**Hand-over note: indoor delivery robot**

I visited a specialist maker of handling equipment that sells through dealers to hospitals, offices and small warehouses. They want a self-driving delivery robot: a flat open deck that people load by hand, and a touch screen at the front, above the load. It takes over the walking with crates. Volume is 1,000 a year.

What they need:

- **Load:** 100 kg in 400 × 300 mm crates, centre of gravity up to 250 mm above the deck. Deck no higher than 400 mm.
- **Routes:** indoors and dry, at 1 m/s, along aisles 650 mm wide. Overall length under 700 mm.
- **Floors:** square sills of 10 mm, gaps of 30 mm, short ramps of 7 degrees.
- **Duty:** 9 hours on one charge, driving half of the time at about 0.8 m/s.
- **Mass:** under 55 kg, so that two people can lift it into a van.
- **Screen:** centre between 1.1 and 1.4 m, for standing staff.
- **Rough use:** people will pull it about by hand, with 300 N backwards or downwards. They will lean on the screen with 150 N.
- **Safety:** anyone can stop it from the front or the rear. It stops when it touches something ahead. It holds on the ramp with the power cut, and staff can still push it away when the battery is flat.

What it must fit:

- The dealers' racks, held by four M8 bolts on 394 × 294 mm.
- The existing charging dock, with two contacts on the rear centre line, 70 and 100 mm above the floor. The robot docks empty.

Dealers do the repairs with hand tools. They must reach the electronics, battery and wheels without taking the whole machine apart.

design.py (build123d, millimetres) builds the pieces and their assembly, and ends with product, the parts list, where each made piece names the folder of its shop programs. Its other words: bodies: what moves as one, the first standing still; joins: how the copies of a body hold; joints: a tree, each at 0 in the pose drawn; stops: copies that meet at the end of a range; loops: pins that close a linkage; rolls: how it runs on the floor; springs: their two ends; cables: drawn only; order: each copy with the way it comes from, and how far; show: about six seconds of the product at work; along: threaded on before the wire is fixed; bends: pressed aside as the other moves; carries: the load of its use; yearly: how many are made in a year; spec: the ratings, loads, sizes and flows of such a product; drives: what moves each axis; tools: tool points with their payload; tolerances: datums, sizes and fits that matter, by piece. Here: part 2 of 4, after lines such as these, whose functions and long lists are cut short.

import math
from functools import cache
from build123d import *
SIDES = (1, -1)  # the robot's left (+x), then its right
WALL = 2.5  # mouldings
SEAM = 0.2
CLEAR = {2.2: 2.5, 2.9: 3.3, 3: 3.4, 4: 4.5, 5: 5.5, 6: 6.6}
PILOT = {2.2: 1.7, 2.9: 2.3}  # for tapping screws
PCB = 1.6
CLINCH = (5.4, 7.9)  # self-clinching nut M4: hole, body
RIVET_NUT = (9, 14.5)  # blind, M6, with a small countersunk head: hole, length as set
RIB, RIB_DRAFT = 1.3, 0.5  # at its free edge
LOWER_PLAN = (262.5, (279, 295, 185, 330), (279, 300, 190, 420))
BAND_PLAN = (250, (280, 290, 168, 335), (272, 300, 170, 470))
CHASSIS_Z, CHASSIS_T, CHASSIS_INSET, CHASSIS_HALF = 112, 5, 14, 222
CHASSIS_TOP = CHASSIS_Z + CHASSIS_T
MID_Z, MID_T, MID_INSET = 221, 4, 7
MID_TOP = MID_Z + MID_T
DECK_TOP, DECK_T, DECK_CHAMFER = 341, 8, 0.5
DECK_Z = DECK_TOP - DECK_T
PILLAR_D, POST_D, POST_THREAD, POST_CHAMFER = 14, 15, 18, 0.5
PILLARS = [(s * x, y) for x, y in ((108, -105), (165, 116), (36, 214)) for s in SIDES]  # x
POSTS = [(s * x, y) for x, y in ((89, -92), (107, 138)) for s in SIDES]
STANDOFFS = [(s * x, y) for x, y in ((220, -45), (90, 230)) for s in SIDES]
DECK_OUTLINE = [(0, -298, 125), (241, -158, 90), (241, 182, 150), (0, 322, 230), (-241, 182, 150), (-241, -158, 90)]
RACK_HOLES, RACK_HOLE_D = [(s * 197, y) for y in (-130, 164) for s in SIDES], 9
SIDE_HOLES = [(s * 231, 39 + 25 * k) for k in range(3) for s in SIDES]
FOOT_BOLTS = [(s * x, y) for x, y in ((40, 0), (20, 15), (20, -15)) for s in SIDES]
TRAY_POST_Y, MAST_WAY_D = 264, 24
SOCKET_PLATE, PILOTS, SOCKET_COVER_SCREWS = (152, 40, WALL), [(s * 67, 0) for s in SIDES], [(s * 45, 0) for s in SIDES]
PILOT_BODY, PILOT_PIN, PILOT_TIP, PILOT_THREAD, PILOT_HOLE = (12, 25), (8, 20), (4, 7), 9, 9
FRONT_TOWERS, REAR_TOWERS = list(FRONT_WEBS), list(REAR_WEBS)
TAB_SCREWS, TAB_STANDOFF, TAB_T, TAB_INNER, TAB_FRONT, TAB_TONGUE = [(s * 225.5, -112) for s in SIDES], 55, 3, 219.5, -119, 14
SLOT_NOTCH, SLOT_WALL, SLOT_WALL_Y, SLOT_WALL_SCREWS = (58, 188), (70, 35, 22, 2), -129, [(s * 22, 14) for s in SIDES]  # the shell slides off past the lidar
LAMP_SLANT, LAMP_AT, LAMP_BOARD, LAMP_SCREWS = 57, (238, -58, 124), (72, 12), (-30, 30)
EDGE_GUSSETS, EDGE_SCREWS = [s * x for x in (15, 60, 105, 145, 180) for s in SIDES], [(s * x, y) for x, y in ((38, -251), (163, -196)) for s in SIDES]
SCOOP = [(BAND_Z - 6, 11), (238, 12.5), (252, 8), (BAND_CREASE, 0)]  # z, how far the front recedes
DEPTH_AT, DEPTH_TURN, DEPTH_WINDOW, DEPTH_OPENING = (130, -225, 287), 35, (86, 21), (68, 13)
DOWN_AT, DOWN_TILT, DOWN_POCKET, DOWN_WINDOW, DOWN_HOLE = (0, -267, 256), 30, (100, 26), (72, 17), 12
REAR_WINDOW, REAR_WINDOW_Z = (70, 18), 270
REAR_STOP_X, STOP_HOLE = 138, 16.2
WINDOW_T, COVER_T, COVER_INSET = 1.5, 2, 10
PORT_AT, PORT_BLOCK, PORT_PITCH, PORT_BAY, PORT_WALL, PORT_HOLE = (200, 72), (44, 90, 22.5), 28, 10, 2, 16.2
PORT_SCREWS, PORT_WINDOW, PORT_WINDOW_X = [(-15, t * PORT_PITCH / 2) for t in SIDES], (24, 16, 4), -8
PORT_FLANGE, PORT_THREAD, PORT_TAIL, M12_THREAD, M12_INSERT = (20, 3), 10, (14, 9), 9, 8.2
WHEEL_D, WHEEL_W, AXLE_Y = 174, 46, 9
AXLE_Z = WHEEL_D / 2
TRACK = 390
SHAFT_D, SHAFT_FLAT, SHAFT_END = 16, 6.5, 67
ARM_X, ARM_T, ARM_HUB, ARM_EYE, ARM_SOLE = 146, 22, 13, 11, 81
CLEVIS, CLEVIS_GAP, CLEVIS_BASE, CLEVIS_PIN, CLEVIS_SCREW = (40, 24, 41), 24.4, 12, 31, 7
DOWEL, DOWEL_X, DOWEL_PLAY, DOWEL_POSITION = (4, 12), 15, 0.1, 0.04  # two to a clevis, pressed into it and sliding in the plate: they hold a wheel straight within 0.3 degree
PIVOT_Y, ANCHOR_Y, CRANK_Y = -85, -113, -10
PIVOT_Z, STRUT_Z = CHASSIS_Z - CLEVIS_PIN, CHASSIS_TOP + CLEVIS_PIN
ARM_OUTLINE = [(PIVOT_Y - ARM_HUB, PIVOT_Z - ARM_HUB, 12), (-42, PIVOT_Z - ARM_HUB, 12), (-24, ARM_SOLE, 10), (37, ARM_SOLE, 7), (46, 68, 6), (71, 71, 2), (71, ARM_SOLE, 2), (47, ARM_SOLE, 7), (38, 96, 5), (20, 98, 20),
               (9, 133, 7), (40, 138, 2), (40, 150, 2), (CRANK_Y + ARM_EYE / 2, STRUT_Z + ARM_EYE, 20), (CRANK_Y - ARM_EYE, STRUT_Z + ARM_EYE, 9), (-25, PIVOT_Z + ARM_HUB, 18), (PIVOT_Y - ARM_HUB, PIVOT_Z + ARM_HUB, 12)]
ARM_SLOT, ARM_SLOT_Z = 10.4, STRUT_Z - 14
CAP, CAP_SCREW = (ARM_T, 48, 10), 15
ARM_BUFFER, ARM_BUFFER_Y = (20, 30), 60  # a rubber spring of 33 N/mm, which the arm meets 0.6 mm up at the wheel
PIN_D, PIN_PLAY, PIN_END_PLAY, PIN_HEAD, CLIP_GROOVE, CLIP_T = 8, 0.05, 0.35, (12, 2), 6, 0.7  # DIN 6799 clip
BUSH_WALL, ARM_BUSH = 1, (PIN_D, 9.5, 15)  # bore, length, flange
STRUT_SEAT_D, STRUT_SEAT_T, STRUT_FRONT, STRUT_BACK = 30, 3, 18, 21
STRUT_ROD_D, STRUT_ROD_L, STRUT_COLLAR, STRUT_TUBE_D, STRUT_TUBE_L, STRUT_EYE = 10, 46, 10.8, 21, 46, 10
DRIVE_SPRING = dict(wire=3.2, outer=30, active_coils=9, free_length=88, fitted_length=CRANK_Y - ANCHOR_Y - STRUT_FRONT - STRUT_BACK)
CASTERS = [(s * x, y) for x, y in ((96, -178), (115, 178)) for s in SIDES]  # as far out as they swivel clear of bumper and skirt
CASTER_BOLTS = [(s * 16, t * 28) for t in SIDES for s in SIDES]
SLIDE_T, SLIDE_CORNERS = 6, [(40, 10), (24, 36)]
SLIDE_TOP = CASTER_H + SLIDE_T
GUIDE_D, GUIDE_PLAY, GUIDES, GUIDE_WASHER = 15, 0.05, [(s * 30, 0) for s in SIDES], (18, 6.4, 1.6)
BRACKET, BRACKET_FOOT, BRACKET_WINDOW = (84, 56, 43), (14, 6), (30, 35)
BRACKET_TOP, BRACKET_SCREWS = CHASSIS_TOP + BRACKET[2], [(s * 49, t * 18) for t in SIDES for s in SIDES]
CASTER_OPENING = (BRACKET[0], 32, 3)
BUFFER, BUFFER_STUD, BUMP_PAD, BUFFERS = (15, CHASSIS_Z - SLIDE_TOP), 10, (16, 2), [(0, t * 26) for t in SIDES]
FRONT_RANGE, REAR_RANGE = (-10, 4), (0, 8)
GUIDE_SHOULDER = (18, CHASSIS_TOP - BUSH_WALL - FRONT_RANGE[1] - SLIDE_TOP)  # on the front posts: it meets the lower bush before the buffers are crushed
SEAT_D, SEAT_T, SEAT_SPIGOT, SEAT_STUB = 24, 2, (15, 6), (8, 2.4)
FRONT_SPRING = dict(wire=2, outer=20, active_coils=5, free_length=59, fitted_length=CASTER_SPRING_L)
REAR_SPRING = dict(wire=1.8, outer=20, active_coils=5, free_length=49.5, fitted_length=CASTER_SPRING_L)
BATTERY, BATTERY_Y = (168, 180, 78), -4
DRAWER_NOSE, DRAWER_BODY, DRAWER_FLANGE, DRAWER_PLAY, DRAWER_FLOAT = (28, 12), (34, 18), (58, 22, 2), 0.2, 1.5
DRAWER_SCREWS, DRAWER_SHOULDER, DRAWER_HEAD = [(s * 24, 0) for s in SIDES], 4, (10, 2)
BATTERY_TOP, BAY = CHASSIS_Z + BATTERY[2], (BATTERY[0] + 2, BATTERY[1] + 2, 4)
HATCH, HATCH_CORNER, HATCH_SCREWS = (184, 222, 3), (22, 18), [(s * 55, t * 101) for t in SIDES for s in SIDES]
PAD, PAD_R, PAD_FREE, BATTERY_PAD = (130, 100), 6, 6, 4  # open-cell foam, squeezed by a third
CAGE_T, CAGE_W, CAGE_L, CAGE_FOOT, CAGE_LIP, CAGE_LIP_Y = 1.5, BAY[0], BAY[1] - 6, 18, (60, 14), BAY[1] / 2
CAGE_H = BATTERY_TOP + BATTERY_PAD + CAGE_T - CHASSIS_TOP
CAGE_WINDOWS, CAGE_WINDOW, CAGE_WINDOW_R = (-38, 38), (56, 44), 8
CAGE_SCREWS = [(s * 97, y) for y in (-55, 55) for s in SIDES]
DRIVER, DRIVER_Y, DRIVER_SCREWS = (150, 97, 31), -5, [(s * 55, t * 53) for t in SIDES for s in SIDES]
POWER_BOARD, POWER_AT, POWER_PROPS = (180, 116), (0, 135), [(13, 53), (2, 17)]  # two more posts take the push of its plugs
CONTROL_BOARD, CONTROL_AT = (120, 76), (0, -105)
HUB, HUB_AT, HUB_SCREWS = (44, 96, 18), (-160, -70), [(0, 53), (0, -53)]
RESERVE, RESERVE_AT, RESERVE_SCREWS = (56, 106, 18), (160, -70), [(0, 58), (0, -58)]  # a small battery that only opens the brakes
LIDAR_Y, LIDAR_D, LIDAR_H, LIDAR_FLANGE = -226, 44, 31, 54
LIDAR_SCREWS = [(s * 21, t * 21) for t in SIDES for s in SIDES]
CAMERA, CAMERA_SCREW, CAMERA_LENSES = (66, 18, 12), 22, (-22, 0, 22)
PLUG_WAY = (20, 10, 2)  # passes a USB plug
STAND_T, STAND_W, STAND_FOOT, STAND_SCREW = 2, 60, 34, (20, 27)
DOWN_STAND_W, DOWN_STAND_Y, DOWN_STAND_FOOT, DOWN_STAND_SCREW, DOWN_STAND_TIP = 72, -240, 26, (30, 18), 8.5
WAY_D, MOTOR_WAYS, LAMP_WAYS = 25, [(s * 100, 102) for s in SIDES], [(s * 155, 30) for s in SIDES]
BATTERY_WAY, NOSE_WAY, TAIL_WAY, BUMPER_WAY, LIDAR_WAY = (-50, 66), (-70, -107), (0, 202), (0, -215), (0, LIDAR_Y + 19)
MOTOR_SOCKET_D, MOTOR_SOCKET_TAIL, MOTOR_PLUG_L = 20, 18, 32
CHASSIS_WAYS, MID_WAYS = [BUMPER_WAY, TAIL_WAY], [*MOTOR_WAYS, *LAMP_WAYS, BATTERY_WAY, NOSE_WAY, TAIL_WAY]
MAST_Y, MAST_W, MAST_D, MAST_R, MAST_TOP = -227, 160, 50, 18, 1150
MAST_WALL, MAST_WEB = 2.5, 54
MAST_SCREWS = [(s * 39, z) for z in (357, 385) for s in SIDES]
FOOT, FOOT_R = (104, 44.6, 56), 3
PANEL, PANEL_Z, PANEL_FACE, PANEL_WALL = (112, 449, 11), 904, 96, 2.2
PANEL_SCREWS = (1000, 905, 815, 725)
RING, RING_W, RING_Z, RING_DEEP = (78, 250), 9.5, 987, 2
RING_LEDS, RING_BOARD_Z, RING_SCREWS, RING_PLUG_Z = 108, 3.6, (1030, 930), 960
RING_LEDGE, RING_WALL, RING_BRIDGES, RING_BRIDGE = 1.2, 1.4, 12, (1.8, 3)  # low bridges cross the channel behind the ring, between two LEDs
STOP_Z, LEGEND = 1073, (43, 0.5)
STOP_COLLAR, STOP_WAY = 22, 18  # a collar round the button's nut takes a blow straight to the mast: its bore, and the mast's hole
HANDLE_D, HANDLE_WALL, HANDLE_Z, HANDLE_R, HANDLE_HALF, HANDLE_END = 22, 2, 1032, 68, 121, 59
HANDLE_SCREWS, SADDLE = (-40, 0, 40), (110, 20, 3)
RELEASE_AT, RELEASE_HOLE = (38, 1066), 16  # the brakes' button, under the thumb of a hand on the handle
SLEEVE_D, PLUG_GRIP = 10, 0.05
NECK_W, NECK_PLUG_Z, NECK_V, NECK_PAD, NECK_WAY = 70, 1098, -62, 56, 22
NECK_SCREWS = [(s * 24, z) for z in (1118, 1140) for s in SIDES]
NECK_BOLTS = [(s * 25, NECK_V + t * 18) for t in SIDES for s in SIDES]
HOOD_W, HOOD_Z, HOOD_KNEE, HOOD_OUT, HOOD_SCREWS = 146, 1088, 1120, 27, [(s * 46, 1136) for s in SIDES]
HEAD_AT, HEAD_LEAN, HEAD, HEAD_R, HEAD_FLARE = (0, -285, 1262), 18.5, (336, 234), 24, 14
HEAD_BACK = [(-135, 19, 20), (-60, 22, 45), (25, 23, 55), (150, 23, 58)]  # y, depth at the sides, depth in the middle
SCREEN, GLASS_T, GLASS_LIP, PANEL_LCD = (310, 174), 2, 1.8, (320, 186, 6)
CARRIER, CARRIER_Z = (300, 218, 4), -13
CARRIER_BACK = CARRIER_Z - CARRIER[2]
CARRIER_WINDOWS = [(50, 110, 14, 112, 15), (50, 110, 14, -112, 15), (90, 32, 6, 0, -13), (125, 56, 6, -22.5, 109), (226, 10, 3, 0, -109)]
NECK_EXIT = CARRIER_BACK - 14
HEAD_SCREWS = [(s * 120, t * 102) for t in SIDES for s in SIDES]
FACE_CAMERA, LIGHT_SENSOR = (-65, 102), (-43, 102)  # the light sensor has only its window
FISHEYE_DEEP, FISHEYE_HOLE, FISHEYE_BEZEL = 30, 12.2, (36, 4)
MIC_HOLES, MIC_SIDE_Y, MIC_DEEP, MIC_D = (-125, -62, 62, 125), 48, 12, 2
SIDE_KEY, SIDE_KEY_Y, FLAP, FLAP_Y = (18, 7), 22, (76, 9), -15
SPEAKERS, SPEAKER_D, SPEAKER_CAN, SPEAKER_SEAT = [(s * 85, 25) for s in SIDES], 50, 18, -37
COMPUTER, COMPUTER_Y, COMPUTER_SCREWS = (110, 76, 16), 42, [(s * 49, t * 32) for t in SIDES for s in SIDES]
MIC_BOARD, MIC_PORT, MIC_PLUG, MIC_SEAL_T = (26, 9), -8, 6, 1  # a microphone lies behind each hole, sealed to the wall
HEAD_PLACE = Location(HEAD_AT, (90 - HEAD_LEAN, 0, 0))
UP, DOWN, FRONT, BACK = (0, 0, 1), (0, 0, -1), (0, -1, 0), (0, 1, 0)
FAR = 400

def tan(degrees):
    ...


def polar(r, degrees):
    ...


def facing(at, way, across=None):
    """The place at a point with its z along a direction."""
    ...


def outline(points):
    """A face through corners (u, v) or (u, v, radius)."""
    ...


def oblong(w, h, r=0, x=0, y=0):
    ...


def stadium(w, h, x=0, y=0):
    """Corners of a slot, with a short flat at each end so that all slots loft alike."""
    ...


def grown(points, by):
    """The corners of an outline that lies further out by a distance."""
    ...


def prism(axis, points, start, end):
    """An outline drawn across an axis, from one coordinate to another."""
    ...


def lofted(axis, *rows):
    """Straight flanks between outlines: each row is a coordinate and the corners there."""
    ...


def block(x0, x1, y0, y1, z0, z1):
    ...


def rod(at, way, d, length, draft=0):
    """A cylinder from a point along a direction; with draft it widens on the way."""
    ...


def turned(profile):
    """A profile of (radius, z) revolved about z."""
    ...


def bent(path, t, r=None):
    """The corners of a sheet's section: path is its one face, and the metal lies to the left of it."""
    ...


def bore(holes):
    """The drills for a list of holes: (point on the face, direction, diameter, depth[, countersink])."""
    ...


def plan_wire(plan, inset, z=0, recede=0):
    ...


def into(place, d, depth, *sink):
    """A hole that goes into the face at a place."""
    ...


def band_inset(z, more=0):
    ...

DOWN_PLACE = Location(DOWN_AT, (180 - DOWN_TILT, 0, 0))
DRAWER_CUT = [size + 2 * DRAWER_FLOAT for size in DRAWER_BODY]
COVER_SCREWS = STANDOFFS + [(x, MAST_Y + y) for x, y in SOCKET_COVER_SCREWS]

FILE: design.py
def make_top_cover():
    with BuildPart() as cover:
        with BuildSketch():
            add(Face(plan_wire(BAND_PLAN, COVER_INSET - 1)))
            with Locations(POSTS):
                Circle(POST_D / 2 + 0.5, mode=Mode.SUBTRACT)
            with Locations(COVER_SCREWS):
                Circle(CLEAR[4] / 2, mode=Mode.SUBTRACT)
            with Locations((0, MAST_Y)):
                RectangleRounded(*(size + 2 * DRAWER_FLOAT + 1 for size in DRAWER_FLANGE[:2]), 2, mode=Mode.SUBTRACT)
                with Locations(PILOTS):
                    Circle(PILOT_BODY[0] / 2 + 0.5, mode=Mode.SUBTRACT)
            with Locations([(s * (PORT_AT[0] + x), PORT_AT[1] + y) for x, y in PORT_SCREWS for s in SIDES]):
                Circle(CLEAR[2.9] / 2, mode=Mode.SUBTRACT)
            with Locations([(s * (PORT_AT[0] + PORT_WINDOW_X), PORT_AT[1] + k * PORT_PITCH) for k in (-1, 0, 1) for s in SIDES]):
                RectangleRounded(*PORT_WINDOW, mode=Mode.SUBTRACT)
        extrude(amount=COVER_T, dir=UP)
    return cover.part


PORT_FACE = PORT_BLOCK[0] / 2 - PORT_BAY
PORT_PLACES = [facing((PORT_FACE + 0.2, k * PORT_PITCH, PORT_FLANGE[0] / 2 + 0.25), (1, 0, 0), BACK) for k in (-1, 0, 1)]
PORT_HOLES = [into(place, PORT_HOLE, 4) for place in PORT_PLACES]


def make_port_block(drilled=True):
    """A hood with three ribbed bays for sockets; the bays look along +x."""
    depth, length, height = PORT_BLOCK
    bay = PORT_PITCH - PORT_WALL
    inside, roof = oblong(depth - PORT_BAY - 2 * PORT_WALL, length - 2 * PORT_WALL, 1, -PORT_BAY / 2), height - PORT_WALL
    with BuildPart() as hood:
        add(lofted("z", (0, oblong(depth, length, 3)), (height - 1.5, oblong(depth - 0.8, length - 0.8, 2.6)), (height, oblong(depth - 3, length - 3, 1.5))))
        add(lofted("z", (-1, inside), (roof, grown(inside, -0.25))), mode=Mode.SUBTRACT)
        for k in (-1, 0, 1):
            corners = oblong(2 * PORT_BAY, bay + 0.4, 1, depth / 2, k * PORT_PITCH)
            add(lofted("z", (-1, corners), (roof, grown(corners, -0.25))), mode=Mode.SUBTRACT)
        add([rod((x, y, 0), UP, 6, roof + 1, 0.5) for x, y in PORT_SCREWS])
        add([rod((x, y, -1), UP, PILOT[2.9] + 0.05, 10, -0.5) for x, y in PORT_SCREWS], mode=Mode.SUBTRACT)
        if drilled:
            add(bore(PORT_HOLES), mode=Mode.SUBTRACT)
    return hood.part


# ---------------------------------------------------------------- mast

MAST_SECTION = oblong(MAST_W, MAST_D, MAST_R)
MAST_CHAMBERS = [oblong(2 * MAST_WEB, MAST_D - 2 * MAST_WALL, 1.5),
                 *([(s * x, t * (MAST_D / 2 - MAST_WALL), r) for x, t, r in ((MAST_WEB + 2, -1, 1.5), (MAST_W / 2 - MAST_WALL, -1, MAST_R - MAST_WALL), (MAST_W / 2 - MAST_WALL, 1, MAST_R - MAST_WALL), (MAST_WEB + 2, 1, 1.5))] for s in SIDES)]


def mast_holes():
    front = [(x, z, CLEAR[5]) for x, z in MAST_SCREWS] + [(0, z, CLEAR[2.9]) for z in PANEL_SCREWS] + [(0, STOP_Z, STOP_WAY), (0, RING_PLUG_Z, 18)]
    back = [(x, z, CLEAR[5]) for x, z in MAST_SCREWS + NECK_SCREWS] + [(0, z, 8) for z in PANEL_SCREWS] + [(x, z, CLINCH[0]) for x, z in HOOD_SCREWS] + [(*RELEASE_AT, RELEASE_HOLE)]
    back += [(x, HANDLE_Z, RIVET_NUT[0], RIVET_NUT[0] + 1.2) for x in HANDLE_SCREWS]
    return [((x, -way * MAST_D / 2, z - DECK_TOP), (0, way, 0), d, MAST_WALL + 1, *sink) for way, holes in ((1, front), (-1, back)) for x, z, d, *sink in holes]


def make_mast():
    with BuildPart() as mast:
        with BuildSketch():
            add(outline(MAST_SECTION))
            add([outline(chamber) for chamber in MAST_CHAMBERS], mode=Mode.SUBTRACT)
        extrude(amount=MAST_TOP - DECK_TOP)
        add(bore(mast_holes()), mode=Mode.SUBTRACT)
    return mast.part


def ring_outline(more=0):
    return stadium(RING[0] + 2 * more, RING[1] + 2 * more, 0, RING_Z - PANEL_Z)


def ring_band(more, z0, z1, draft=0):
    """The light ring's track, wider by a distance on both sides."""
    with BuildPart() as band:
        add(lofted("z", (z0, ring_outline(more)), (z1, ring_outline(more + draft))))
        add(lofted("z", (z0, ring_outline(-RING_W - more)), (z1, ring_outline(-RING_W - more - draft))), mode=Mode.SUBTRACT)
    return band.part


def ring_places(count, shift=0):
    """Evenly spaced places on the middle line of the ring, about its centre: x, y and the angle that points outward."""
    r, half = (RING[0] - RING_W) / 2, (RING[1] - RING[0]) / 2
    lap, places = 2 * half + math.pi * r, []
    for k in range(count // 2):
        way = 2 * lap * (k + shift) / count
        angle = math.degrees(max(way - 2 * half, 0) / r)
        x, y = polar(r, angle)
        places.append((x, y + min(way, 2 * half) - half, angle))
    return places + [(-x, -y, angle + 180) for x, y, angle in places]


def panel_body(less):
    width, length, height = PANEL
    rows = ((-less, -less), (3 - less / 4, -0.6 - less), (height - less, (PANEL_FACE - width) / 2 - less / 2))
    return lofted("z", *((z, grown(stadium(width, length), by)) for z, by in rows))


def make_mast_panel():
    """The ring lies on two ledges, over an open channel that mixes the light of LEDs 5.2 mm apart and 4.6 mm behind it."""
    floor, inside, (bridge_t, bridge_h) = PANEL[2] - RING_DEEP, PANEL[2] - PANEL_WALL, RING_BRIDGE
    with BuildPart() as panel:
        add(panel_body(0))
        add(panel_body(PANEL_WALL), mode=Mode.SUBTRACT)
        add([ring_band(RING_WALL - RING_LEDGE, RING_BOARD_Z, inside + 0.5, 0.1), ring_band(RING_WALL, floor - 1.5, inside + 0.5, 0.1)])
        add([ring_band(0, floor, PANEL[2] + 1, 0.05), ring_band(-RING_LEDGE, RING_BOARD_Z - 1, PANEL[2], 0.1)], mode=Mode.SUBTRACT)
        add([Location((x, y + RING_Z - PANEL_Z), angle) * block(-RING_W / 2 + 0.6, RING_W / 2 - 0.6, -bridge_t / 2, bridge_t / 2, RING_BOARD_Z, RING_BOARD_Z + bridge_h) for x, y, angle in ring_places(RING_BRIDGES)])
        add([rod((0, z - PANEL_Z, 0), UP, 6.2, inside + 0.5, 1) for z in PANEL_SCREWS] + [rod((0, z - PANEL_Z, RING_BOARD_Z), UP, 4.8, inside + 0.5 - RING_BOARD_Z, 1) for z in RING_SCREWS])
        add([rod((0, z - PANEL_Z, -1), UP, PILOT[2.9] + 0.05, inside + 1, -0.5) for z in PANEL_SCREWS] + [rod((0, z - PANEL_Z, 0), UP, PILOT[2.2], inside) for z in RING_SCREWS], mode=Mode.SUBTRACT)
        add(rod((0, STOP_Z - PANEL_Z, 0), UP, STOP_COLLAR + 2 * RIB, inside + 0.5, RIB_DRAFT))
        add([rod((0, STOP_Z - PANEL_Z, 0), UP, STOP_COLLAR, inside, -RIB_DRAFT), rod((0, STOP_Z - PANEL_Z, 4), UP, STOP_HOLE, 10)], mode=Mode.SUBTRACT)
    return panel.part


def make_light_ring():  # opal sheet, which spreads the light
    with BuildPart() as ring:
        add(ring_band(-0.15, 0, RING_DEEP))
    return ring.part


HANDLE_HOLES = [((x, HANDLE_D / 2, 0), FRONT, SLEEVE_D + 0.2, HANDLE_D + 1) for x in HANDLE_SCREWS]


def make_handle():
    """One tube bent to a C; its origin is the middle of the straight behind the mast."""
    with BuildPart() as handle:
        with BuildLine() as path:
            Line((-HANDLE_END, -2 * HANDLE_R), (-HANDLE_HALF, -2 * HANDLE_R))
            ThreePointArc((-HANDLE_HALF, -2 * HANDLE_R), (-HANDLE_HALF - HANDLE_R, -HANDLE_R), (-HANDLE_HALF, 0))
            Line((-HANDLE_HALF, 0), (HANDLE_HALF, 0))
            ThreePointArc((HANDLE_HALF, 0), (HANDLE_HALF + HANDLE_R, -HANDLE_R), (HANDLE_HALF, -2 * HANDLE_R))
            Line((HANDLE_HALF, -2 * HANDLE_R), (HANDLE_END, -2 * HANDLE_R))
        with BuildSketch(Plane((-HANDLE_END, -2 * HANDLE_R, 0), z_dir=(-1, 0, 0))):
            Circle(HANDLE_D / 2)
            Circle(HANDLE_D / 2 - HANDLE_WALL, mode=Mode.SUBTRACT)
        sweep(path=path.line)
        add(bore(HANDLE_HOLES), mode=Mode.SUBTRACT)
    return handle.part


def make_handle_saddle():  # the tube is MIG-welded to it along both sides
    length, width, t = SADDLE
    with BuildPart() as saddle:
        with BuildSketch():
            RectangleRounded(length, width, 2)
            with Locations([(x, 0) for x in HANDLE_SCREWS]):
                Circle(CLEAR[6] / 2, mode=Mode.SUBTRACT)
        extrude(amount=t)
    return saddle.part


def make_handle_sleeve():  # it takes a screw's force through the tube to the saddle
    with BuildPart() as sleeve:
        with BuildSketch():
            Circle(SLEEVE_D / 2)
            Circle(CLEAR[6] / 2, mode=Mode.SUBTRACT)
        extrude(amount=HANDLE_D)
    return sleeve.part


def in_head(x, y, z):
    return (HEAD_PLACE * Pos(x, y, z)).position


def neck_outline():
    """The neck from the side, about the mast's top: a plug in the mast, and an arm square to the screen."""
    low, high = (in_head(0, NECK_V + s * NECK_PAD / 2, CARRIER_BACK) - Vector(0, MAST_Y, MAST_TOP) for s in (-1, 1))
    back, bottom = MAST_D / 2 - MAST_WALL, NECK_PLUG_Z - MAST_TOP
    front = 0.6 - back
    return [(front, bottom, 1.5), (back, bottom, 1.5), (back, high.Z - (back - high.Y) * tan(HEAD_LEAN), 30), (high.Y, high.Z, 1), (low.Y, low.Z, 1), (front, low.Z - (front - low.Y) * tan(HEAD_LEAN), 7)]


def neck_holes():
    origin, way = Vector(0, MAST_Y, MAST_TOP), tuple(-HEAD_PLACE.z_axis.direction)
    pad = lambda x, y: tuple(in_head(x, y, CARRIER_BACK) - origin)
    return [((0, 0, NECK_PLUG_Z - MAST_TOP), UP, NECK_WAY, 86), (pad(0, NECK_V), way, NECK_WAY, 70),
            (tuple(in_head(0, NECK_V + NECK_PAD / 2, NECK_EXIT) - origin), tuple(-HEAD_PLACE.y_axis.direction), NECK_WAY, NECK_PAD / 2 + 4), *((pad(x, y), way, 5, 14) for x, y in NECK_BOLTS),
            *(((x, MAST_D / 2 - MAST_WALL, z - MAST_TOP), FRONT, 5, 14) for x, z in NECK_SCREWS)]


def make_neck():
    with BuildPart() as neck:
        add(prism("x", neck_outline(), -NECK_W / 2, NECK_W / 2))
        points = [rod(Vector(at) + Vector(way) * depth, way, d, 0.3 * d, -59) for at, way, d, depth in neck_holes() if d == NECK_WAY]
        for tool in bore(neck_holes()) + points:
            add(tool, mode=Mode.SUBTRACT)
    return neck.part


def hood_body(less):
    """The bulge behind the mast's top, about the top edge of the mast's back."""
    top, half = WALL + 0.9 - 1.32 * less, HOOD_W / 2 - less
    with BuildPart() as body:
        add(prism("x", [(-6, HOOD_Z - MAST_TOP + 1.4 * less), (HOOD_OUT - less, HOOD_KNEE - MAST_TOP + less / 3, 14 - less), (HOOD_OUT - less, top - 0.6, 6 - less), (-6, top)], -FAR, FAR))
        add(prism("z", [(-half, -6), (half, -6), (half - 2, HOOD_OUT + 0.5 - less, 12 - less), (2 - half, HOOD_OUT + 0.5 - less, 12 - less)], -FAR, FAR), mode=Mode.INTERSECT)
    return body.part


def make_neck_cover():
    """A lid over the mast's top, slotted for the neck, and a hood over the neck's screws."""
    slot = NECK_W / 2 + 0.4
    with BuildPart() as lid:
        add(prism("x", [(-MAST_D - 1, 0.8), (0.5, 0.05), (0.5, WALL + 0.85), (-MAST_D - 1, WALL + 0.1)], -FAR, FAR))
        add(prism("z", [(-MAST_W / 2 + 0.4, -MAST_D, MAST_R), (MAST_W / 2 - 0.4, -MAST_D, MAST_R), (MAST_W / 2, 0.3, MAST_R), (-MAST_W / 2, 0.3, MAST_R)], -1, 9), mode=Mode.INTERSECT)
        add(prism("z", [(-slot - 0.8, -60), (slot + 0.8, -60), (slot, 0.4 - MAST_WALL), (-slot, 0.4 - MAST_WALL)], -1, 9), mode=Mode.SUBTRACT)
    with BuildPart() as cover:
        add(hood_body(0))
        add([hood_body(WALL), prism("z", oblong(MAST_W, MAST_D, MAST_R, 0, -MAST_D / 2), -FAR, FAR)], mode=Mode.SUBTRACT)
        add([rod((x, 0, z - MAST_TOP), BACK, 12, HOOD_OUT - 1.5, 1) for x, z in HOOD_SCREWS])
        add([tool for x, z in HOOD_SCREWS for tool in (rod((x, WALL, z - MAST_TOP), BACK, 8.4, HOOD_OUT, 1), rod((x, -1, z - MAST_TOP), BACK, CLEAR[4], 6))], mode=Mode.SUBTRACT)
        add(lid.part)
    return cover.part


# ---------------------------------------------------------------- head

def head_outline(deep, less=0):
    """The head's outline at a depth: the top wall flares so that it lies nearly level."""
    w, h = HEAD[0] / 2 - less + deep * tan(1), HEAD[1] / 2 - less
    return [(x, y, HEAD_R - less) for x, y in ((-w, -h - deep * tan(1)), (w, -h - deep * tan(1)), (w, h + deep * tan(HEAD_FLARE)), (-w, h + deep * tan(HEAD_FLARE)))]


def head_body(less, start=0):
    return lofted("z", (-start, head_outline(start, less)), (-75, head_outline(75, less)))


@cache
def head_dome(less):
    """All that lies in front of the head's bowed back."""
    w, sections = HEAD[0] / 2, []
    for y, side, middle in HEAD_BACK:
        edge = less - middle + (middle - side) * 1.1 ** 2
        a, b, c, d = ((s * 1.1 * w, y, z) for s, z in ((-1, edge), (1, edge), (1, 20), (-1, 20)))
        sections.append(Wire([Edge.make_spline([a, (0, y, less - middle), b]), Edge.make_line(b, c), Edge.make_line(c, d), Edge.make_line(d, a)]))
    return Solid.make_loft(sections)


FISHEYE_PLACE = Location((0, HEAD[1] / 2 + FISHEYE_DEEP * tan(HEAD_FLARE), -FISHEYE_DEEP), (HEAD_FLARE - 90, 0, 0))


def head_side(side, y):
    """A place on a side wall of the head, x up the screen."""
    return facing((side * (HEAD[0] / 2 + MIC_DEEP * tan(1)), y, -MIC_DEEP), (side, 0, tan(1)), BACK)


MIC_PLACES = [head_side(s, MIC_SIDE_Y) for s in SIDES] + [facing((x, -HEAD[1] / 2 - MIC_DEEP * tan(1), -MIC_DEEP), (0, -1, tan(1)), (-x, 0, 0)) for x in MIC_HOLES]
HEAD_HOLES = [into(FISHEYE_PLACE, FISHEYE_HOLE, 4), into(head_side(1, SIDE_KEY_Y), 3, 4), *(into(place, MIC_D, 4) for place in MIC_PLACES)]
HEAD_RECESSES = [(1, SIDE_KEY_Y, SIDE_KEY), (-1, FLAP_Y, FLAP)]
RECESS = 1


def make_head_frame(drilled=True):
    ledge = GLASS_T + WALL
    with BuildPart() as frame:
        add(head_body(0))
        add(head_dome(0), mode=Mode.INTERSECT)
        add(lofted("z", (-ledge, head_outline(ledge, WALL)), (-80, head_outline(80, WALL))), mode=Mode.SUBTRACT)
        add([prism("z", head_outline(0, GLASS_LIP), -GLASS_T, 1), prism("z", oblong(PANEL_LCD[0] + 2.4, PANEL_LCD[1] + 2.4, 1), -ledge - 1, 0)], mode=Mode.SUBTRACT)
        add([rod((x, y, CARRIER_Z), UP, 6.4, -CARRIER_Z - ledge + 0.5, 1) for x, y in HEAD_SCREWS])
        add([rod((x, y, CARRIER_Z - 1), UP, PILOT[2.9] + 0.05, 1 - CARRIER_Z - ledge, -0.5) for x, y in HEAD_SCREWS], mode=Mode.SUBTRACT)
        add([rod((*FACE_CAMERA, -ledge - 1), UP, 9, 5), rod((*LIGHT_SENSOR, -ledge - 1), UP, 4, 5)], mode=Mode.SUBTRACT)
        add([head_side(s, y) * prism("z", stadium(w + 0.6, h + 0.6), -RECESS, 1) for s, y, (w, h) in HEAD_RECESSES], mode=Mode.SUBTRACT)
        if drilled:
            add(bore(HEAD_HOLES), mode=Mode.SUBTRACT)
    return frame.part


HEAD_SCREW_SEAT = CARRIER_BACK - WALL


def speaker_grille():
    return [(x + u, y + v) for x, y in SPEAKERS for r, count in ((0, 1), (6, 6), (12, 12), (18, 18)) for u, v in (polar(r, 360 * k / count) for k in range(count))]


def make_head_back():
    with BuildPart() as inside:
        add([rod((x, y, CARRIER_BACK), DOWN, 10.4, 50, 1) for x, y in HEAD_SCREWS] + [rod((x, y, SPEAKER_SEAT), DOWN, SPEAKER_D, 30, 1) for x, y in SPEAKERS])
        add([rod((x, y, SPEAKER_SEAT + 1), DOWN, SPEAKER_D - 4, 32, -1) for x, y in SPEAKERS], mode=Mode.SUBTRACT)
        add(head_dome(1), mode=Mode.INTERSECT)
    with BuildPart() as back:
        add(head_body(WALL + SEAM, 8))
        add(head_dome(0), mode=Mode.INTERSECT)
        add(head_dome(WALL), mode=Mode.SUBTRACT)
        add(inside.part)
        add([tool for x, y in HEAD_SCREWS for tool in (rod((x, y, HEAD_SCREW_SEAT), DOWN, 6.6, 50, 1), rod((x, y, CARRIER_Z), DOWN, CLEAR[2.9], 8))], mode=Mode.SUBTRACT)
        add([prism("z", oblong(NECK_W + 1, NECK_PAD + 1, 0.5, 0, NECK_V), -70, -20), *(rod((x, y, SPEAKER_SEAT), DOWN, 3, 30) for x, y in speaker_grille())], mode=Mode.SUBTRACT)
    return back.part


def make_service_flap():  # a bonded blank, with no ports behind it
    with BuildPart() as flap:
        with BuildSketch():
            SlotOverall(*FLAP)
        extrude(amount=RECESS)
    return flap.part


FISHEYE_BEZEL_PROFILE = [(6, 0), (FISHEYE_BEZEL[0] / 2, 0), (FISHEYE_BEZEL[0] / 2, FISHEYE_BEZEL[1] - 1), (FISHEYE_BEZEL[0] / 2 - 1, FISHEYE_BEZEL[1]), (6, FISHEYE_BEZEL[1])]


def make_fisheye_bezel():
    """A ring nut on the M12 x 0.5 lens barrel."""
    with BuildPart() as bezel:
        add(turned(FISHEYE_BEZEL_PROFILE))
    return bezel.part


# ---------------------------------------------------------------- frame

def through(holes, top, t):
    """Upright holes through a plate: (x, y, diameter[, countersink])."""
    return [((x, y, top), DOWN, d, t + 1, *sink) for x, y, d, *sink in holes]


def sized(places, *size):
    return [(x, y, *size) for x, y in places]


def spread(origins, places):
    return [(x + u, y + v) for x, y in origins for u, v in places]


def corners_of(size, inset=5):
    return [(s * (size[0] / 2 - inset), t * (size[1] / 2 - inset)) for t in SIDES for s in SIDES]


def clevis_holes(y, x=CLEVIS_SCREW):
    return spread([(s * ARM_X, y) for s in SIDES], [(s * x, 0) for s in SIDES])

ARM_BUFFERS, FRONT_BUFFERS, REAR_PADS = [(s * ARM_X, ARM_BUFFER_Y) for s in SIDES], spread(CASTERS[:2], BUFFERS), spread(CASTERS[2:], BUFFERS)
CHASSIS_CUT = sized(PILLARS + clevis_holes(PIVOT_Y) + clevis_holes(ANCHOR_Y), CLEAR[6]) + sized(CHASSIS_WAYS, WAY_D) + sized(MOTOR_WAYS, MOTOR_SOCKET_D + 0.4) + sized(FRONT_TOWERS + REAR_TOWERS, CHASSIS_T)
CHASSIS_TAPPED = sized(spread(CASTERS, BRACKET_SCREWS) + spread([(0, BATTERY_Y)], HATCH_SCREWS) + TAB_SCREWS, 5) + sized(EDGE_SCREWS + spread([(0, BATTERY_Y)], CAGE_SCREWS) + FRONT_BUFFERS, 4)
CHASSIS_REAMED, CHASSIS_SUNK = sized(clevis_holes(PIVOT_Y, DOWEL_X) + clevis_holes(ANCHOR_Y, DOWEL_X), DOWEL[0] + DOWEL_PLAY), sized(ARM_BUFFERS, CLEAR[6], 13.44)


def make_chassis_plate():
    tyre, arm = (TRACK - WHEEL_W) / 2 - 5, ARM_X - ARM_T / 2 - 3
    well = [(FAR, -83), (tyre, -83, 3), (tyre, -54, 4), (arm, -54, 4), (arm, 26, 4), (tyre, 26, 4), (tyre, 100, 4), (FAR, 100)]
    with BuildPart() as plate:
        with BuildSketch():
            add(Face(plan_wire(LOWER_PLAN, CHASSIS_INSET)))
            Rectangle(2 * CHASSIS_HALF, 2 * FAR, mode=Mode.INTERSECT)
            with Locations([(x - math.copysign(4, x), y) for x, y in TAB_SCREWS]):
                SlotOverall(19, 11)
            add([outline([(s * x, *rest) for x, *rest in well]) for s in SIDES], mode=Mode.SUBTRACT)
            with Locations(CASTERS):
                RectangleRounded(*CASTER_OPENING, mode=Mode.SUBTRACT)
            with Locations((0, BATTERY_Y)):
                RectangleRounded(*BAY, mode=Mode.SUBTRACT)
        extrude(amount=CHASSIS_T, dir=UP)
        add(bore(through(CHASSIS_CUT + CHASSIS_TAPPED + CHASSIS_REAMED + CHASSIS_SUNK, CHASSIS_T, CHASSIS_T)), mode=Mode.SUBTRACT)
    return plate.part


def stand_place(side):
    """Where a camera stand sits on the middle plate (side 0: at the rear); the camera looks along its -y."""
    if not side:
        return Location((0, BAND_PLAN[2][0] - band_inset(REAR_WINDOW_Z, WALL + 2) - CAMERA[2], MID_TOP), (0, 0, 180))
    return Location((side * DEPTH_AT[0], DEPTH_AT[1], MID_TOP), (0, 0, side * DEPTH_TURN)) * Pos(0, WALL + 2 + CAMERA[2], 0)


STANDS = [stand_place(s) for s in (*SIDES, 0)]
STAND_BOLTS = [tuple((place * Pos(s * STAND_SCREW[0], STAND_SCREW[1], 0)).position)[:2] for place in STANDS for s in SIDES]
STAND_BOLTS += [(s * DOWN_STAND_SCREW[0], DOWN_STAND_Y + DOWN_STAND_SCREW[1]) for s in SIDES]
POWER_SCREWS = corners_of(POWER_BOARD) + POWER_PROPS
BOARD_POSTS = spread([POWER_AT], POWER_SCREWS) + spread([CONTROL_AT], corners_of(CONTROL_BOARD))
UNIT_BOLTS = spread([(0, DRIVER_Y)], DRIVER_SCREWS) + spread([HUB_AT], HUB_SCREWS) + spread([RESERVE_AT], RESERVE_SCREWS)
PILOT_PLACES, SLOT_WALL_BOLTS = spread([(0, MAST_Y)], PILOTS), spread([(0, SLOT_WALL_Y)], SLOT_WALL_SCREWS)
MID_CUT = sized(PILLARS + POSTS, CLEAR[6]) + sized(MID_WAYS, WAY_D) + sized(spread([(0, LIDAR_Y)], LIDAR_SCREWS), CLEAR[3] + 0.6)
MID_TAPPED, MID_SUNK = sized(STANDOFFS + STAND_BOLTS + UNIT_BOLTS + SLOT_WALL_BOLTS, 4) + sized(BOARD_POSTS, 3), sized(PILOT_PLACES, CLEAR[5], 11.2)
MID_SUNK_HOLES = [((x, y, 0), UP, d, MID_T + 1, sink) for x, y, d, sink in MID_SUNK]


def make_middle_plate():
    with BuildPart() as plate:
        with BuildSketch():
            add(Face(plan_wire(BAND_PLAN, MID_INSET, 0, SCOOP[1][1] - 2)))
            with Locations(LIDAR_WAY):
                RectangleRounded(*PLUG_WAY, mode=Mode.SUBTRACT)
        extrude(amount=MID_T, dir=UP)
        add(bore(through(MID_CUT + MID_TAPPED, MID_T, MID_T) + MID_SUNK_HOLES), mode=Mode.SUBTRACT)
    return plate.part


SOCKET_PLATE_TAPPED = sized(SOCKET_COVER_SCREWS, 4) + sized(DRAWER_SCREWS, 3)


def make_socket_plate():
    length, width, t = SOCKET_PLATE
    with BuildPart() as plate:
        with BuildSketch():
            RectangleRounded(length, width, 6)
            RectangleRounded(*DRAWER_CUT, 1, mode=Mode.SUBTRACT)
        extrude(amount=t)
        add(bore(through(sized(PILOTS, CLEAR[5]) + SOCKET_PLATE_TAPPED, t, t)), mode=Mode.SUBTRACT)
    return plate.part


def pilot_profile():
    (body, shoulder), (pin, length), (tip, taper) = PILOT_BODY, PILOT_PIN, PILOT_TIP
    return [(0, 0), (body / 2, 0), (body / 2, shoulder), (pin / 2, shoulder), (pin / 2, shoulder + length - taper), (tip / 2, shoulder + length), (0, shoulder + length)]


PILOT_TOMMY = ((-PILOT_BODY[0] / 2, 0, PILOT_BODY[1] - 6), (1, 0, 0), 3, PILOT_BODY[0])


def make_deck_pilot():
    """It screws the socket plate to its standoff, by a bar in the cross hole. Its shoulder lies 0.5 under the deck, and keeps it from tipping until it is screwed down."""
    with BuildPart() as pilot:
        add(turned(pilot_profile()))
        add(bore([((0, 0, 0), UP, 5, PILOT_THREAD), PILOT_TOMMY]), mode=Mode.SUBTRACT)
    return pilot.part


DECK_CUT = sized(RACK_HOLES, RACK_HOLE_D) + sized(PILOT_PLACES, PILOT_HOLE) + sized(spread([(0, MAST_Y)], FOOT_BOLTS), CLEAR[6]) + [(0, MAST_Y, MAST_WAY_D)]
DECK_TAPPED = sized(SIDE_HOLES + spread([(0, TRAY_POST_Y)], FOOT_BOLTS + [(0, 0)]), 5) + sized(spread([(0, MAST_Y)], DRAWER_SCREWS), 3)
DECK_SUNK = sized(POSTS, CLEAR[6], 13.44)


def make_deck():
    with BuildPart() as deck:
        with BuildSketch():
            add(outline(DECK_OUTLINE))
        extrude(amount=DECK_T)
        chamfer(deck.edges().filter_by(Plane.XY), DECK_CHAMFER)
        add(bore(through(DECK_CUT + DECK_TAPPED + DECK_SUNK, DECK_T, DECK_T)), mode=Mode.SUBTRACT)
    return deck.part


def spacer(d, length):
    """A round spacer, tapped M6 at both ends."""
    with BuildPart() as bar:
        Cylinder(d / 2, length, align=(Align.CENTER, Align.CENTER, Align.MIN))
        chamfer(bar.edges().filter_by(GeomType.CIRCLE), POST_CHAMFER)
        add(bore([((0, 0, 0), UP, 6, POST_THREAD), ((0, 0, length), DOWN, 6, POST_THREAD)]), mode=Mode.SUBTRACT)
    return bar.part


def make_pillar():
    return spacer(PILLAR_D, MID_Z - CHASSIS_TOP)


def make_deck_post():
    return spacer(POST_D, DECK_Z - MID_TOP)


FOOT_HOLES = [((0, 0, 0), UP, MAST_WAY_D, FOOT[2] + 1), *(((x, y, 0), UP, 6, 15) for x, y in FOOT_BOLTS),
              *(((x, -way * FOOT[1] / 2, z - DECK_TOP), (0, way, 0), 5, 12) for way in SIDES for x, z in MAST_SCREWS)]


def make_mast_foot():
    with BuildPart() as foot:
        with BuildSketch():
            RectangleRounded(*FOOT[:2], FOOT_R)
        extrude(amount=FOOT[2])
        add(bore(FOOT_HOLES), mode=Mode.SUBTRACT)
    return foot.part


def hat(inside, height, foot, t):
    """The section of a hat bracket that stands on z = 0."""
    w = inside / 2
    return bent([(-w - t - foot, 0), (-w, 0), (-w, height - t), (w, height - t), (w, 0), (w + t + foot, 0)], t)


CAGE_WAY = (BATTERY_WAY[0], BATTERY_WAY[1] - BATTERY_Y)
CAGE_TAPPED = sized(spread([CAGE_WAY], DRAWER_SCREWS), 3)


def make_battery_cage():
    t, half, roof = CAGE_T, CAGE_L / 2, CAGE_H - CAGE_T
    lips = bent([(-CAGE_LIP_Y, CAGE_H - CAGE_LIP[1]), (-CAGE_LIP_Y, roof), (CAGE_LIP_Y, roof), (CAGE_LIP_Y, CAGE_H - CAGE_LIP[1])], t)
    with BuildPart() as cage:
        add(prism("y", hat(CAGE_W, CAGE_H, CAGE_FOOT, t), -half, half))
        add(prism("x", lips, -CAGE_LIP[0] / 2, CAGE_LIP[0] / 2))
        add([prism("x", oblong(*CAGE_WINDOW, CAGE_WINDOW_R, y, CAGE_H / 2), -FAR, FAR) for y in CAGE_WINDOWS], mode=Mode.SUBTRACT)
        add(prism("z", oblong(*DRAWER_CUT, 0, *CAGE_WAY), roof - 1, CAGE_H + 1), mode=Mode.SUBTRACT)
        add(bore(through(sized(CAGE_SCREWS, CLEAR[4]), t, t) + through(CAGE_TAPPED, CAGE_H, t)), mode=Mode.SUBTRACT)
    return cage.part


def make_battery_hatch():
    (width, length, t), (dx, dy) = HATCH, HATCH_CORNER
    half = [(width / 2 - dx, -length / 2, 5), (width / 2, dy - length / 2, 5), (width / 2, length / 2 - dy, 5), (width / 2 - dx, length / 2, 5)]
    with BuildPart() as hatch:
        with BuildSketch():
            add(outline(half + [(-x, -y, r) for x, y, r in half]))
            with Locations(HATCH_SCREWS):
                Circle(CLEAR[5] / 2, mode=Mode.SUBTRACT)
        extrude(amount=t)
    return hatch.part


def make_battery_pad():
    with BuildPart() as pad:
        with BuildSketch():
            RectangleRounded(*PAD, PAD_R)
        extrude(amount=PAD_FREE)
    return pad.part


STAND_ROWS = (DEPTH_AT[2] - MID_TOP, REAR_WINDOW_Z - MID_TOP)
STAND_H = STAND_ROWS[0] + 8


def make_camera_stand():
    with BuildPart() as stand:
        add(prism("x", bent([(0, STAND_H), (0, 0), (STAND_FOOT, 0)], STAND_T), -STAND_W / 2, STAND_W / 2))
        add(bore([((s * CAMERA_SCREW, 0, z), BACK, CLEAR[3], STAND_T + 1) for z in STAND_ROWS for s in SIDES]), mode=Mode.SUBTRACT)
        add([prism("y", oblong(*PLUG_WAY, 0, z), -1, STAND_T + 1) for z in STAND_ROWS], mode=Mode.SUBTRACT)
        add(bore(through([(s * STAND_SCREW[0], STAND_SCREW[1], CLEAR[4]) for s in SIDES], STAND_T, STAND_T)), mode=Mode.SUBTRACT)
    return stand.part


DOWN_CAMERA = DOWN_PLACE * Pos(0, 0, -WALL - 1.5 - CAMERA[2])  # the middle of its back


def down_stand_path():
    """Tip, knee, heel and toe of the stand that holds the downward camera, about its heel."""
    seat, tip = ((DOWN_CAMERA * Pos(0, v, 0)).position - Vector(0, DOWN_STAND_Y, MID_TOP) for v in (0, DOWN_STAND_TIP))
    return [(tip.Y, tip.Z), (0, seat.Z + seat.Y * tan(DOWN_TILT)), (0, 0), (DOWN_STAND_FOOT, 0)]


def make_down_stand():
    leg = Pos(0, -DOWN_STAND_Y, -MID_TOP) * DOWN_CAMERA
    with BuildPart() as stand:
        add(prism("x", bent(down_stand_path(), STAND_T), -DOWN_STAND_W / 2, DOWN_STAND_W / 2))
        add(bore([into(leg * Pos(s * CAMERA_SCREW, 0, 0), CLEAR[3], STAND_T + 1) for s in SIDES]), mode=Mode.SUBTRACT)
        add(leg * prism("z", oblong(*PLUG_WAY), -STAND_T - 1, 1), mode=Mode.SUBTRACT)
        add(bore(through([(s * DOWN_STAND_SCREW[0], DOWN_STAND_SCREW[1], CLEAR[4]) for s in SIDES], STAND_T, STAND_T)), mode=Mode.SUBTRACT)
    return stand.part


CARRIER_CUT = sized(HEAD_SCREWS, CLEAR[2.9]) + sized(NECK_BOLTS, CLEAR[5])
CARRIER_TAPPED = sized(spread([(0, COMPUTER_Y)], COMPUTER_SCREWS), 3)


def make_head_carrier():  # it spreads the computer's heat
    with BuildPart() as carrier:
        with BuildSketch():
            RectangleRounded(*CARRIER[:2], 16)
            add([outline(oblong(*window)) for window in CARRIER_WINDOWS], mode=Mode.SUBTRACT)
        extrude(amount=CARRIER[2])
        add(bore(through(CARRIER_CUT + CARRIER_TAPPED, CARRIER[2], CARRIER[2])), mode=Mode.SUBTRACT)
    return carrier.part


def board(size, holes, d=3.2, r=3):
    with BuildPart() as pcb:
        with BuildSketch():
            RectangleRounded(*size, r)
            with Locations(holes):
                Circle(d / 2, mode=Mode.SUBTRACT)
        extrude(amount=PCB)
    return pcb.part


def make_power_board():
    return board(POWER_BOARD, POWER_SCREWS)


def make_control_board():
    return board(CONTROL_BOARD, corners_of(CONTROL_BOARD))


def make_microphone_board():
    with BuildPart() as pcb:
        with BuildSketch():
            RectangleRounded(*MIC_BOARD, 1)
        extrude(amount=PCB)
    return pcb.part


def make_microphone_seal():  # closed-cell tape, sticky on both faces
    with BuildPart() as seal:
        with BuildSketch():
            RectangleRounded(*MIC_BOARD, 1)
            with Locations((MIC_PORT, 0)):
                Circle(MIC_D / 2, mode=Mode.SUBTRACT)
        extrude(amount=MIC_SEAL_T)
    return seal.part


def make_lamp_board():
    return board(LAMP_BOARD, [(x, 0) for x in LAMP_SCREWS], CLEAR[2.2], 2)


RING_BOARD_HOLES = [(0, STOP_Z - RING_Z, 26), *((0, z - RING_Z, 9) for z in PANEL_SCREWS[:2]), *((0, z - RING_Z, CLEAR[2.2]) for z in RING_SCREWS)]


def make_ring_board():
    with BuildPart() as pcb:
        with BuildSketch():
            SlotOverall(RING[1], RING[0], rotation=90)
        extrude(amount=PCB)
        add(bore(through(RING_BOARD_HOLES, PCB, PCB)), mode=Mode.SUBTRACT)
    return pcb.part


# ---------------------------------------------------------------- drive suspension

CLEVIS_HOLES = [((-CLEVIS[0] / 2, 0, CLEVIS_PIN), (1, 0, 0), PIN_D, CLEVIS[0] + 1), *(((s * CLEVIS_SCREW, 0, 0), UP, 6, CLEVIS_BASE + 1) for s in SIDES)]
CLEVIS_DOWELS = [((s * DOWEL_X, 0, 0), UP, DOWEL[0], DOWEL[1] - CHASSIS_T + 2) for s in SIDES]


def clevis_outline():
    w, g, h = CLEVIS[0] / 2, CLEVIS_GAP / 2, CLEVIS[2]
    return [(-w, 0, 0.5), (w, 0, 0.5), (w, h, 1), (g, h, 1), (g, CLEVIS_BASE, 1.5), (-g, CLEVIS_BASE, 1.5), (-g, h, 1), (-w, h, 1)]


def make_clevis():
    """Under the chassis plate it carries a swing arm; on top it anchors the spring."""
    with BuildPart() as clevis:
        add(prism("y", clevis_outline(), -CLEVIS[1] / 2, CLEVIS[1] / 2))
        add(bore(CLEVIS_HOLES + CLEVIS_DOWELS), mode=Mode.SUBTRACT)
    return clevis.part


ARM_EYES = [((-ARM_T / 2, y - PIVOT_Y, z - PIVOT_Z), (1, 0, 0), d, ARM_T + 1) for y, z, d in ((PIVOT_Y, PIVOT_Z, PIN_D + 2 * BUSH_WALL), (CRANK_Y, STRUT_Z, PIN_D))]
ARM_TAPPED = [((0, AXLE_Y - PIVOT_Y + s * CAP_SCREW, ARM_SOLE - PIVOT_Z), UP, 6, 14) for s in SIDES]


def make_swing_arm():
    """A bell crank about its pivot: a seat for the motor's shaft, an upright for the spring, a lug that lands on the plate, and a tail that meets the rubber spring under it."""
    axle, crank, r = AXLE_Y - PIVOT_Y, CRANK_Y - PIVOT_Y, SHAFT_D / 2 + 0.02
    with BuildPart() as arm:
        add(prism("x", [(y - PIVOT_Y, z - PIVOT_Z, r) for y, z, r in ARM_OUTLINE], -ARM_T / 2, ARM_T / 2))
        add([rod((-ARM_T, axle, AXLE_Z - PIVOT_Z), (1, 0, 0), 2 * r, 2 * ARM_T), block(-ARM_T, ARM_T, axle - r, axle + r, -9, AXLE_Z - PIVOT_Z)], mode=Mode.SUBTRACT)
        add(block(-ARM_SLOT / 2, ARM_SLOT / 2, crank - 25, crank + 60, ARM_SLOT_Z - PIVOT_Z, 99), mode=Mode.SUBTRACT)
        add(bore(ARM_EYES + ARM_TAPPED), mode=Mode.SUBTRACT)
    return arm.part


CLAMP_HOLES = [(0, s * CAP_SCREW, CLEAR[6]) for s in SIDES]


def make_shaft_clamp():  # it bears on the shaft's flat and stays clear of the arm
    with BuildPart() as clamp:
        with BuildSketch():
            RectangleRounded(*CAP[:2], 3)
        extrude(amount=CAP[2])
        add(bore(through(CLAMP_HOLES, CAP[2], CAP[2])), mode=Mode.SUBTRACT)
    return clamp.part


def pin_profile(grip):
    """A headed pin: it grips from z = 0 to -grip."""
    r, head, g, clip = (PIN_D - PIN_PLAY) / 2, PIN_HEAD[0] / 2, CLIP_GROOVE / 2, grip + PIN_END_PLAY
    end = clip + CLIP_T + 0.1 + 2.5
    return [(0, PIN_HEAD[1]), (head, PIN_HEAD[1]), (head, 0), (r, 0), (r, -clip), (g, -clip), (g, -clip - CLIP_T - 0.1), (r, -clip - CLIP_T - 0.1), (r, 0.8 - end), (r - 0.8, -end), (0, -end)]


def revolved(profile):
    with BuildPart() as piece:
        with BuildSketch(Plane.XZ):
            add(outline(profile))
        revolve(axis=Axis.Z)
    return piece.part


def make_clevis_pin():
    return revolved(pin_profile(CLEVIS[0]))


def make_crank_pin():
    return revolved(pin_profile(ARM_T))


def strut_profile(eye, seat, guide, end):
    """Eye, spring seat and guide of a strut half, along z from its pin."""
    r = STRUT_SEAT_D / 2
    return [(0, -9), (eye / 2 - 1, -9), (eye / 2, -8), (eye / 2, seat - STRUT_SEAT_T), (r, seat - STRUT_SEAT_T), (r, seat), *((d / 2, seat + z) for d, z in guide), (0, seat + end)]


STRUT_ROD = strut_profile(CLEVIS_GAP - 0.4, STRUT_FRONT, [(STRUT_TUBE_D, 0), (STRUT_TUBE_D, STRUT_COLLAR), (STRUT_ROD_D - 0.06, STRUT_COLLAR), (STRUT_ROD_D - 0.06, STRUT_ROD_L - 1), (STRUT_ROD_D - 2, STRUT_ROD_L)], STRUT_ROD_L)
STRUT_TUBE = strut_profile(18, STRUT_BACK, [(STRUT_TUBE_D, 0), (STRUT_TUBE_D, STRUT_TUBE_L - 1), (STRUT_TUBE_D - 2, STRUT_TUBE_L)], STRUT_TUBE_L)
STRUT_BORE = 40
STRUT_PIN_HOLE = ((-STRUT_SEAT_D / 2, 0, 0), (1, 0, 0), PIN_D, STRUT_SEAT_D)


def make_strut_rod():
    with BuildPart() as strut:
        add(turned(STRUT_ROD))
        add(bore([STRUT_PIN_HOLE]), mode=Mode.SUBTRACT)
    return strut.part


def make_strut_sleeve():
    with BuildPart() as sleeve:
        add(turned(STRUT_TUBE))
        add([block(s * STRUT_EYE / 2, s * 20, -20, 20, -20, STRUT_BACK - STRUT_SEAT_T) for s in SIDES], mode=Mode.SUBTRACT)
        add(bore([STRUT_PIN_HOLE, ((0, 0, STRUT_BACK + STRUT_TUBE_L), DOWN, STRUT_ROD_D, STRUT_BORE)]), mode=Mode.SUBTRACT)
    return sleeve.part


def ring(outer, inner, length, z=0):
    return revolved([(inner / 2, z), (outer / 2, z), (outer / 2, z + length), (inner / 2, z + length)])


def coil(spring):
    return ring(spring["outer"], spring["outer"] - 2 * spring["wire"], spring["fitted_length"])


def make_drive_spring():
    return coil(DRIVE_SPRING)


# ---------------------------------------------------------------- caster suspension

def make_front_caster_spring():
    return coil(FRONT_SPRING)


def make_rear_caster_spring():
    return coil(REAR_SPRING)


SEAT_PROFILE = [(0, -SEAT_STUB[1]), (SEAT_STUB[0] / 2 - 0.4, -SEAT_STUB[1]), (SEAT_STUB[0] / 2 + 0.04, 0.5 - SEAT_STUB[1]), (SEAT_STUB[0] / 2 + 0.04, 0), (SEAT_D / 2, 0), (SEAT_D / 2, SEAT_T),
                (SEAT_SPIGOT[0] / 2, SEAT_T), (SEAT_SPIGOT[0] / 2 - 1.5, SEAT_T + SEAT_SPIGOT[1]), (0, SEAT_T + SEAT_SPIGOT[1])]


def make_spring_seat():
    return revolved(SEAT_PROFILE)


SLIDE_CUT, SLIDE_TAPPED, SLIDE_REAMED = sized(GUIDES, CLEAR[6]), sized(CASTER_BOLTS, 5), [(0, 0, SEAT_STUB[0])]


def make_caster_slide():
    """The caster is screwed under it. The posts' screws are tightened once the posts stand in their bushes."""
    half = [(x, -y, 5) for x, y in SLIDE_CORNERS[::-1]] + [(x, y, 5) for x, y in SLIDE_CORNERS]
    with BuildPart() as slide:
        with BuildSketch():
            add(outline(half + [(-x, -y, r) for x, y, r in half]))
        extrude(amount=SLIDE_T)
        add(bore(through(SLIDE_CUT + SLIDE_TAPPED + SLIDE_REAMED, SLIDE_T, SLIDE_T)), mode=Mode.SUBTRACT)
    return slide.part


def guide_length(travel):
    """The washer on a post's top lands on the upper bush at the lower end of the travel."""
    return BRACKET_TOP + BUSH_WALL - travel[0] - SLIDE_TOP


def front_post_profile(d):
    r, (foot, step), top, c = d / 2, GUIDE_SHOULDER, guide_length(FRONT_RANGE), POST_CHAMFER
    return [(0, 0), (foot / 2 - c, 0), (foot / 2, c), (foot / 2, step), (r, step), (r, top - c), (r - c, top), (0, top)]


def make_front_caster_post():
    with BuildPart() as post:
        add(turned(front_post_profile(GUIDE_D - GUIDE_PLAY)))
        add(bore([((0, 0, 0), UP, 6, POST_THREAD), ((0, 0, guide_length(FRONT_RANGE)), DOWN, 6, POST_THREAD)]), mode=Mode.SUBTRACT)
    return post.part


def make_rear_caster_post():
    return spacer(GUIDE_D - GUIDE_PLAY, guide_length(REAR_RANGE))


BRACKET_REAMED = through(sized(GUIDES, GUIDE_D + 2 * BUSH_WALL), BRACKET[2], BRACKET[2]) + through([(0, 0, SEAT_STUB[0])], BRACKET[2], BRACKET[2] - BRACKET_WINDOW[1])
BRACKET_HOLES = through(sized(BRACKET_SCREWS, CLEAR[5]), BRACKET_FOOT[1], BRACKET_FOOT[1])


def bracket_outline():
    w, (foot, t), (gap, roof) = BRACKET[0] / 2, BRACKET_FOOT, BRACKET_WINDOW
    half = [(gap / 2, roof, 2), (gap / 2, 0, 0.5), (w + foot, 0, 0.5), (w + foot, t, 1), (w, t, 2), (w, BRACKET[2], 2)]
    return half + [(-x, z, r) for x, z, r in half[::-1]]


def make_caster_bracket():
    """A portal: the spring stands in its window, and a post runs in each leg."""
    with BuildPart() as bracket:
        add(prism("y", bracket_outline(), -BRACKET[1] / 2, BRACKET[1] / 2))
        add(bore(BRACKET_REAMED + BRACKET_HOLES), mode=Mode.SUBTRACT)
    return bracket.part


# ---------------------------------------------------------------- bought parts

def screw(head, d, length, socket, top):
    """A head's profile on a shank that points down, with a hexagon socket."""
    with BuildPart() as piece:
        add(turned([(0, -length), (0.38 * d, -length), (d / 2, 0.12 * d - length), *head, (0, top)]))
        with BuildSketch(Plane.XY.offset(top)):
            RegularPolygon(socket / 2, 6, major_radius=False)
        extrude(amount=-0.4 * d, mode=Mode.SUBTRACT)
    return piece.part


def make_cap_screw(d, length):  # ISO 4762
    r = {3: 5.5, 4: 7, 5: 8.5, 6: 10}[d] / 2
    return screw([(d / 2, 0), (r, 0), (r, 0.9 * d), (r - 0.1 * d, d)], d, length, {3: 2.5, 4: 3, 5: 4, 6: 5}[d], d)


def make_button_screw(d, length):  # ISO 7380
    r = {3: 5.7, 4: 7.6, 5: 9.5, 6: 10.5}[d] / 2
    return screw([(d / 2, 0), (r, 0), (r, 0.08 * d), (0.68 * r, 0.42 * d, 0.5 * d), (0.42 * r, 0.55 * d)], d, length, {3: 2, 4: 2.5, 5: 3, 6: 4}[d], 0.55 * d)


def make_countersunk_screw(d, length):  # ISO 10642
    return screw([(d / 2, -0.62 * d), (1.12 * d, 0)], d, length, 2 * d / 3, 0)


def make_tapping_screw(d, length):
    r, h = 0.95 * d, 0.83 * d
    with BuildPart() as piece:
        add(turned([(0, -length), (0.1 * d, -length), (d / 2, 0.8 * d - length), (d / 2, 0), (r, 0), (r, 0.58 * h), (0.65 * r, h), (0, h)]))
        add([block(-a, a, -b, b, h / 2, h) for a, b in ((0.5 * r, 0.1 * r), (0.1 * r, 0.5 * r))], mode=Mode.SUBTRACT)
    return piece.part


def hexagon(flats, height, d, z=0):
    with BuildPart() as piece:
        with BuildSketch(Plane.XY.offset(z)):
            RegularPolygon(flats / 2, 6, major_radius=False)
            Circle(d / 2, mode=Mode.SUBTRACT)
        extrude(amount=height)
    return piece.part


def make_lug_nut():  # ISO 4032 M4
    return hexagon(7, 3.2, 4)


def make_standoff(d, length, stud):
    """Male-female: its stud points down from z = 0."""
    with BuildPart() as piece:
        add(hexagon({3: 5.5, 4: 7, 5: 8}[d], length, d))
        add(rod((0, 0, -stud), UP, d, stud + max(length - 10, 0.8)))
    return piece.part
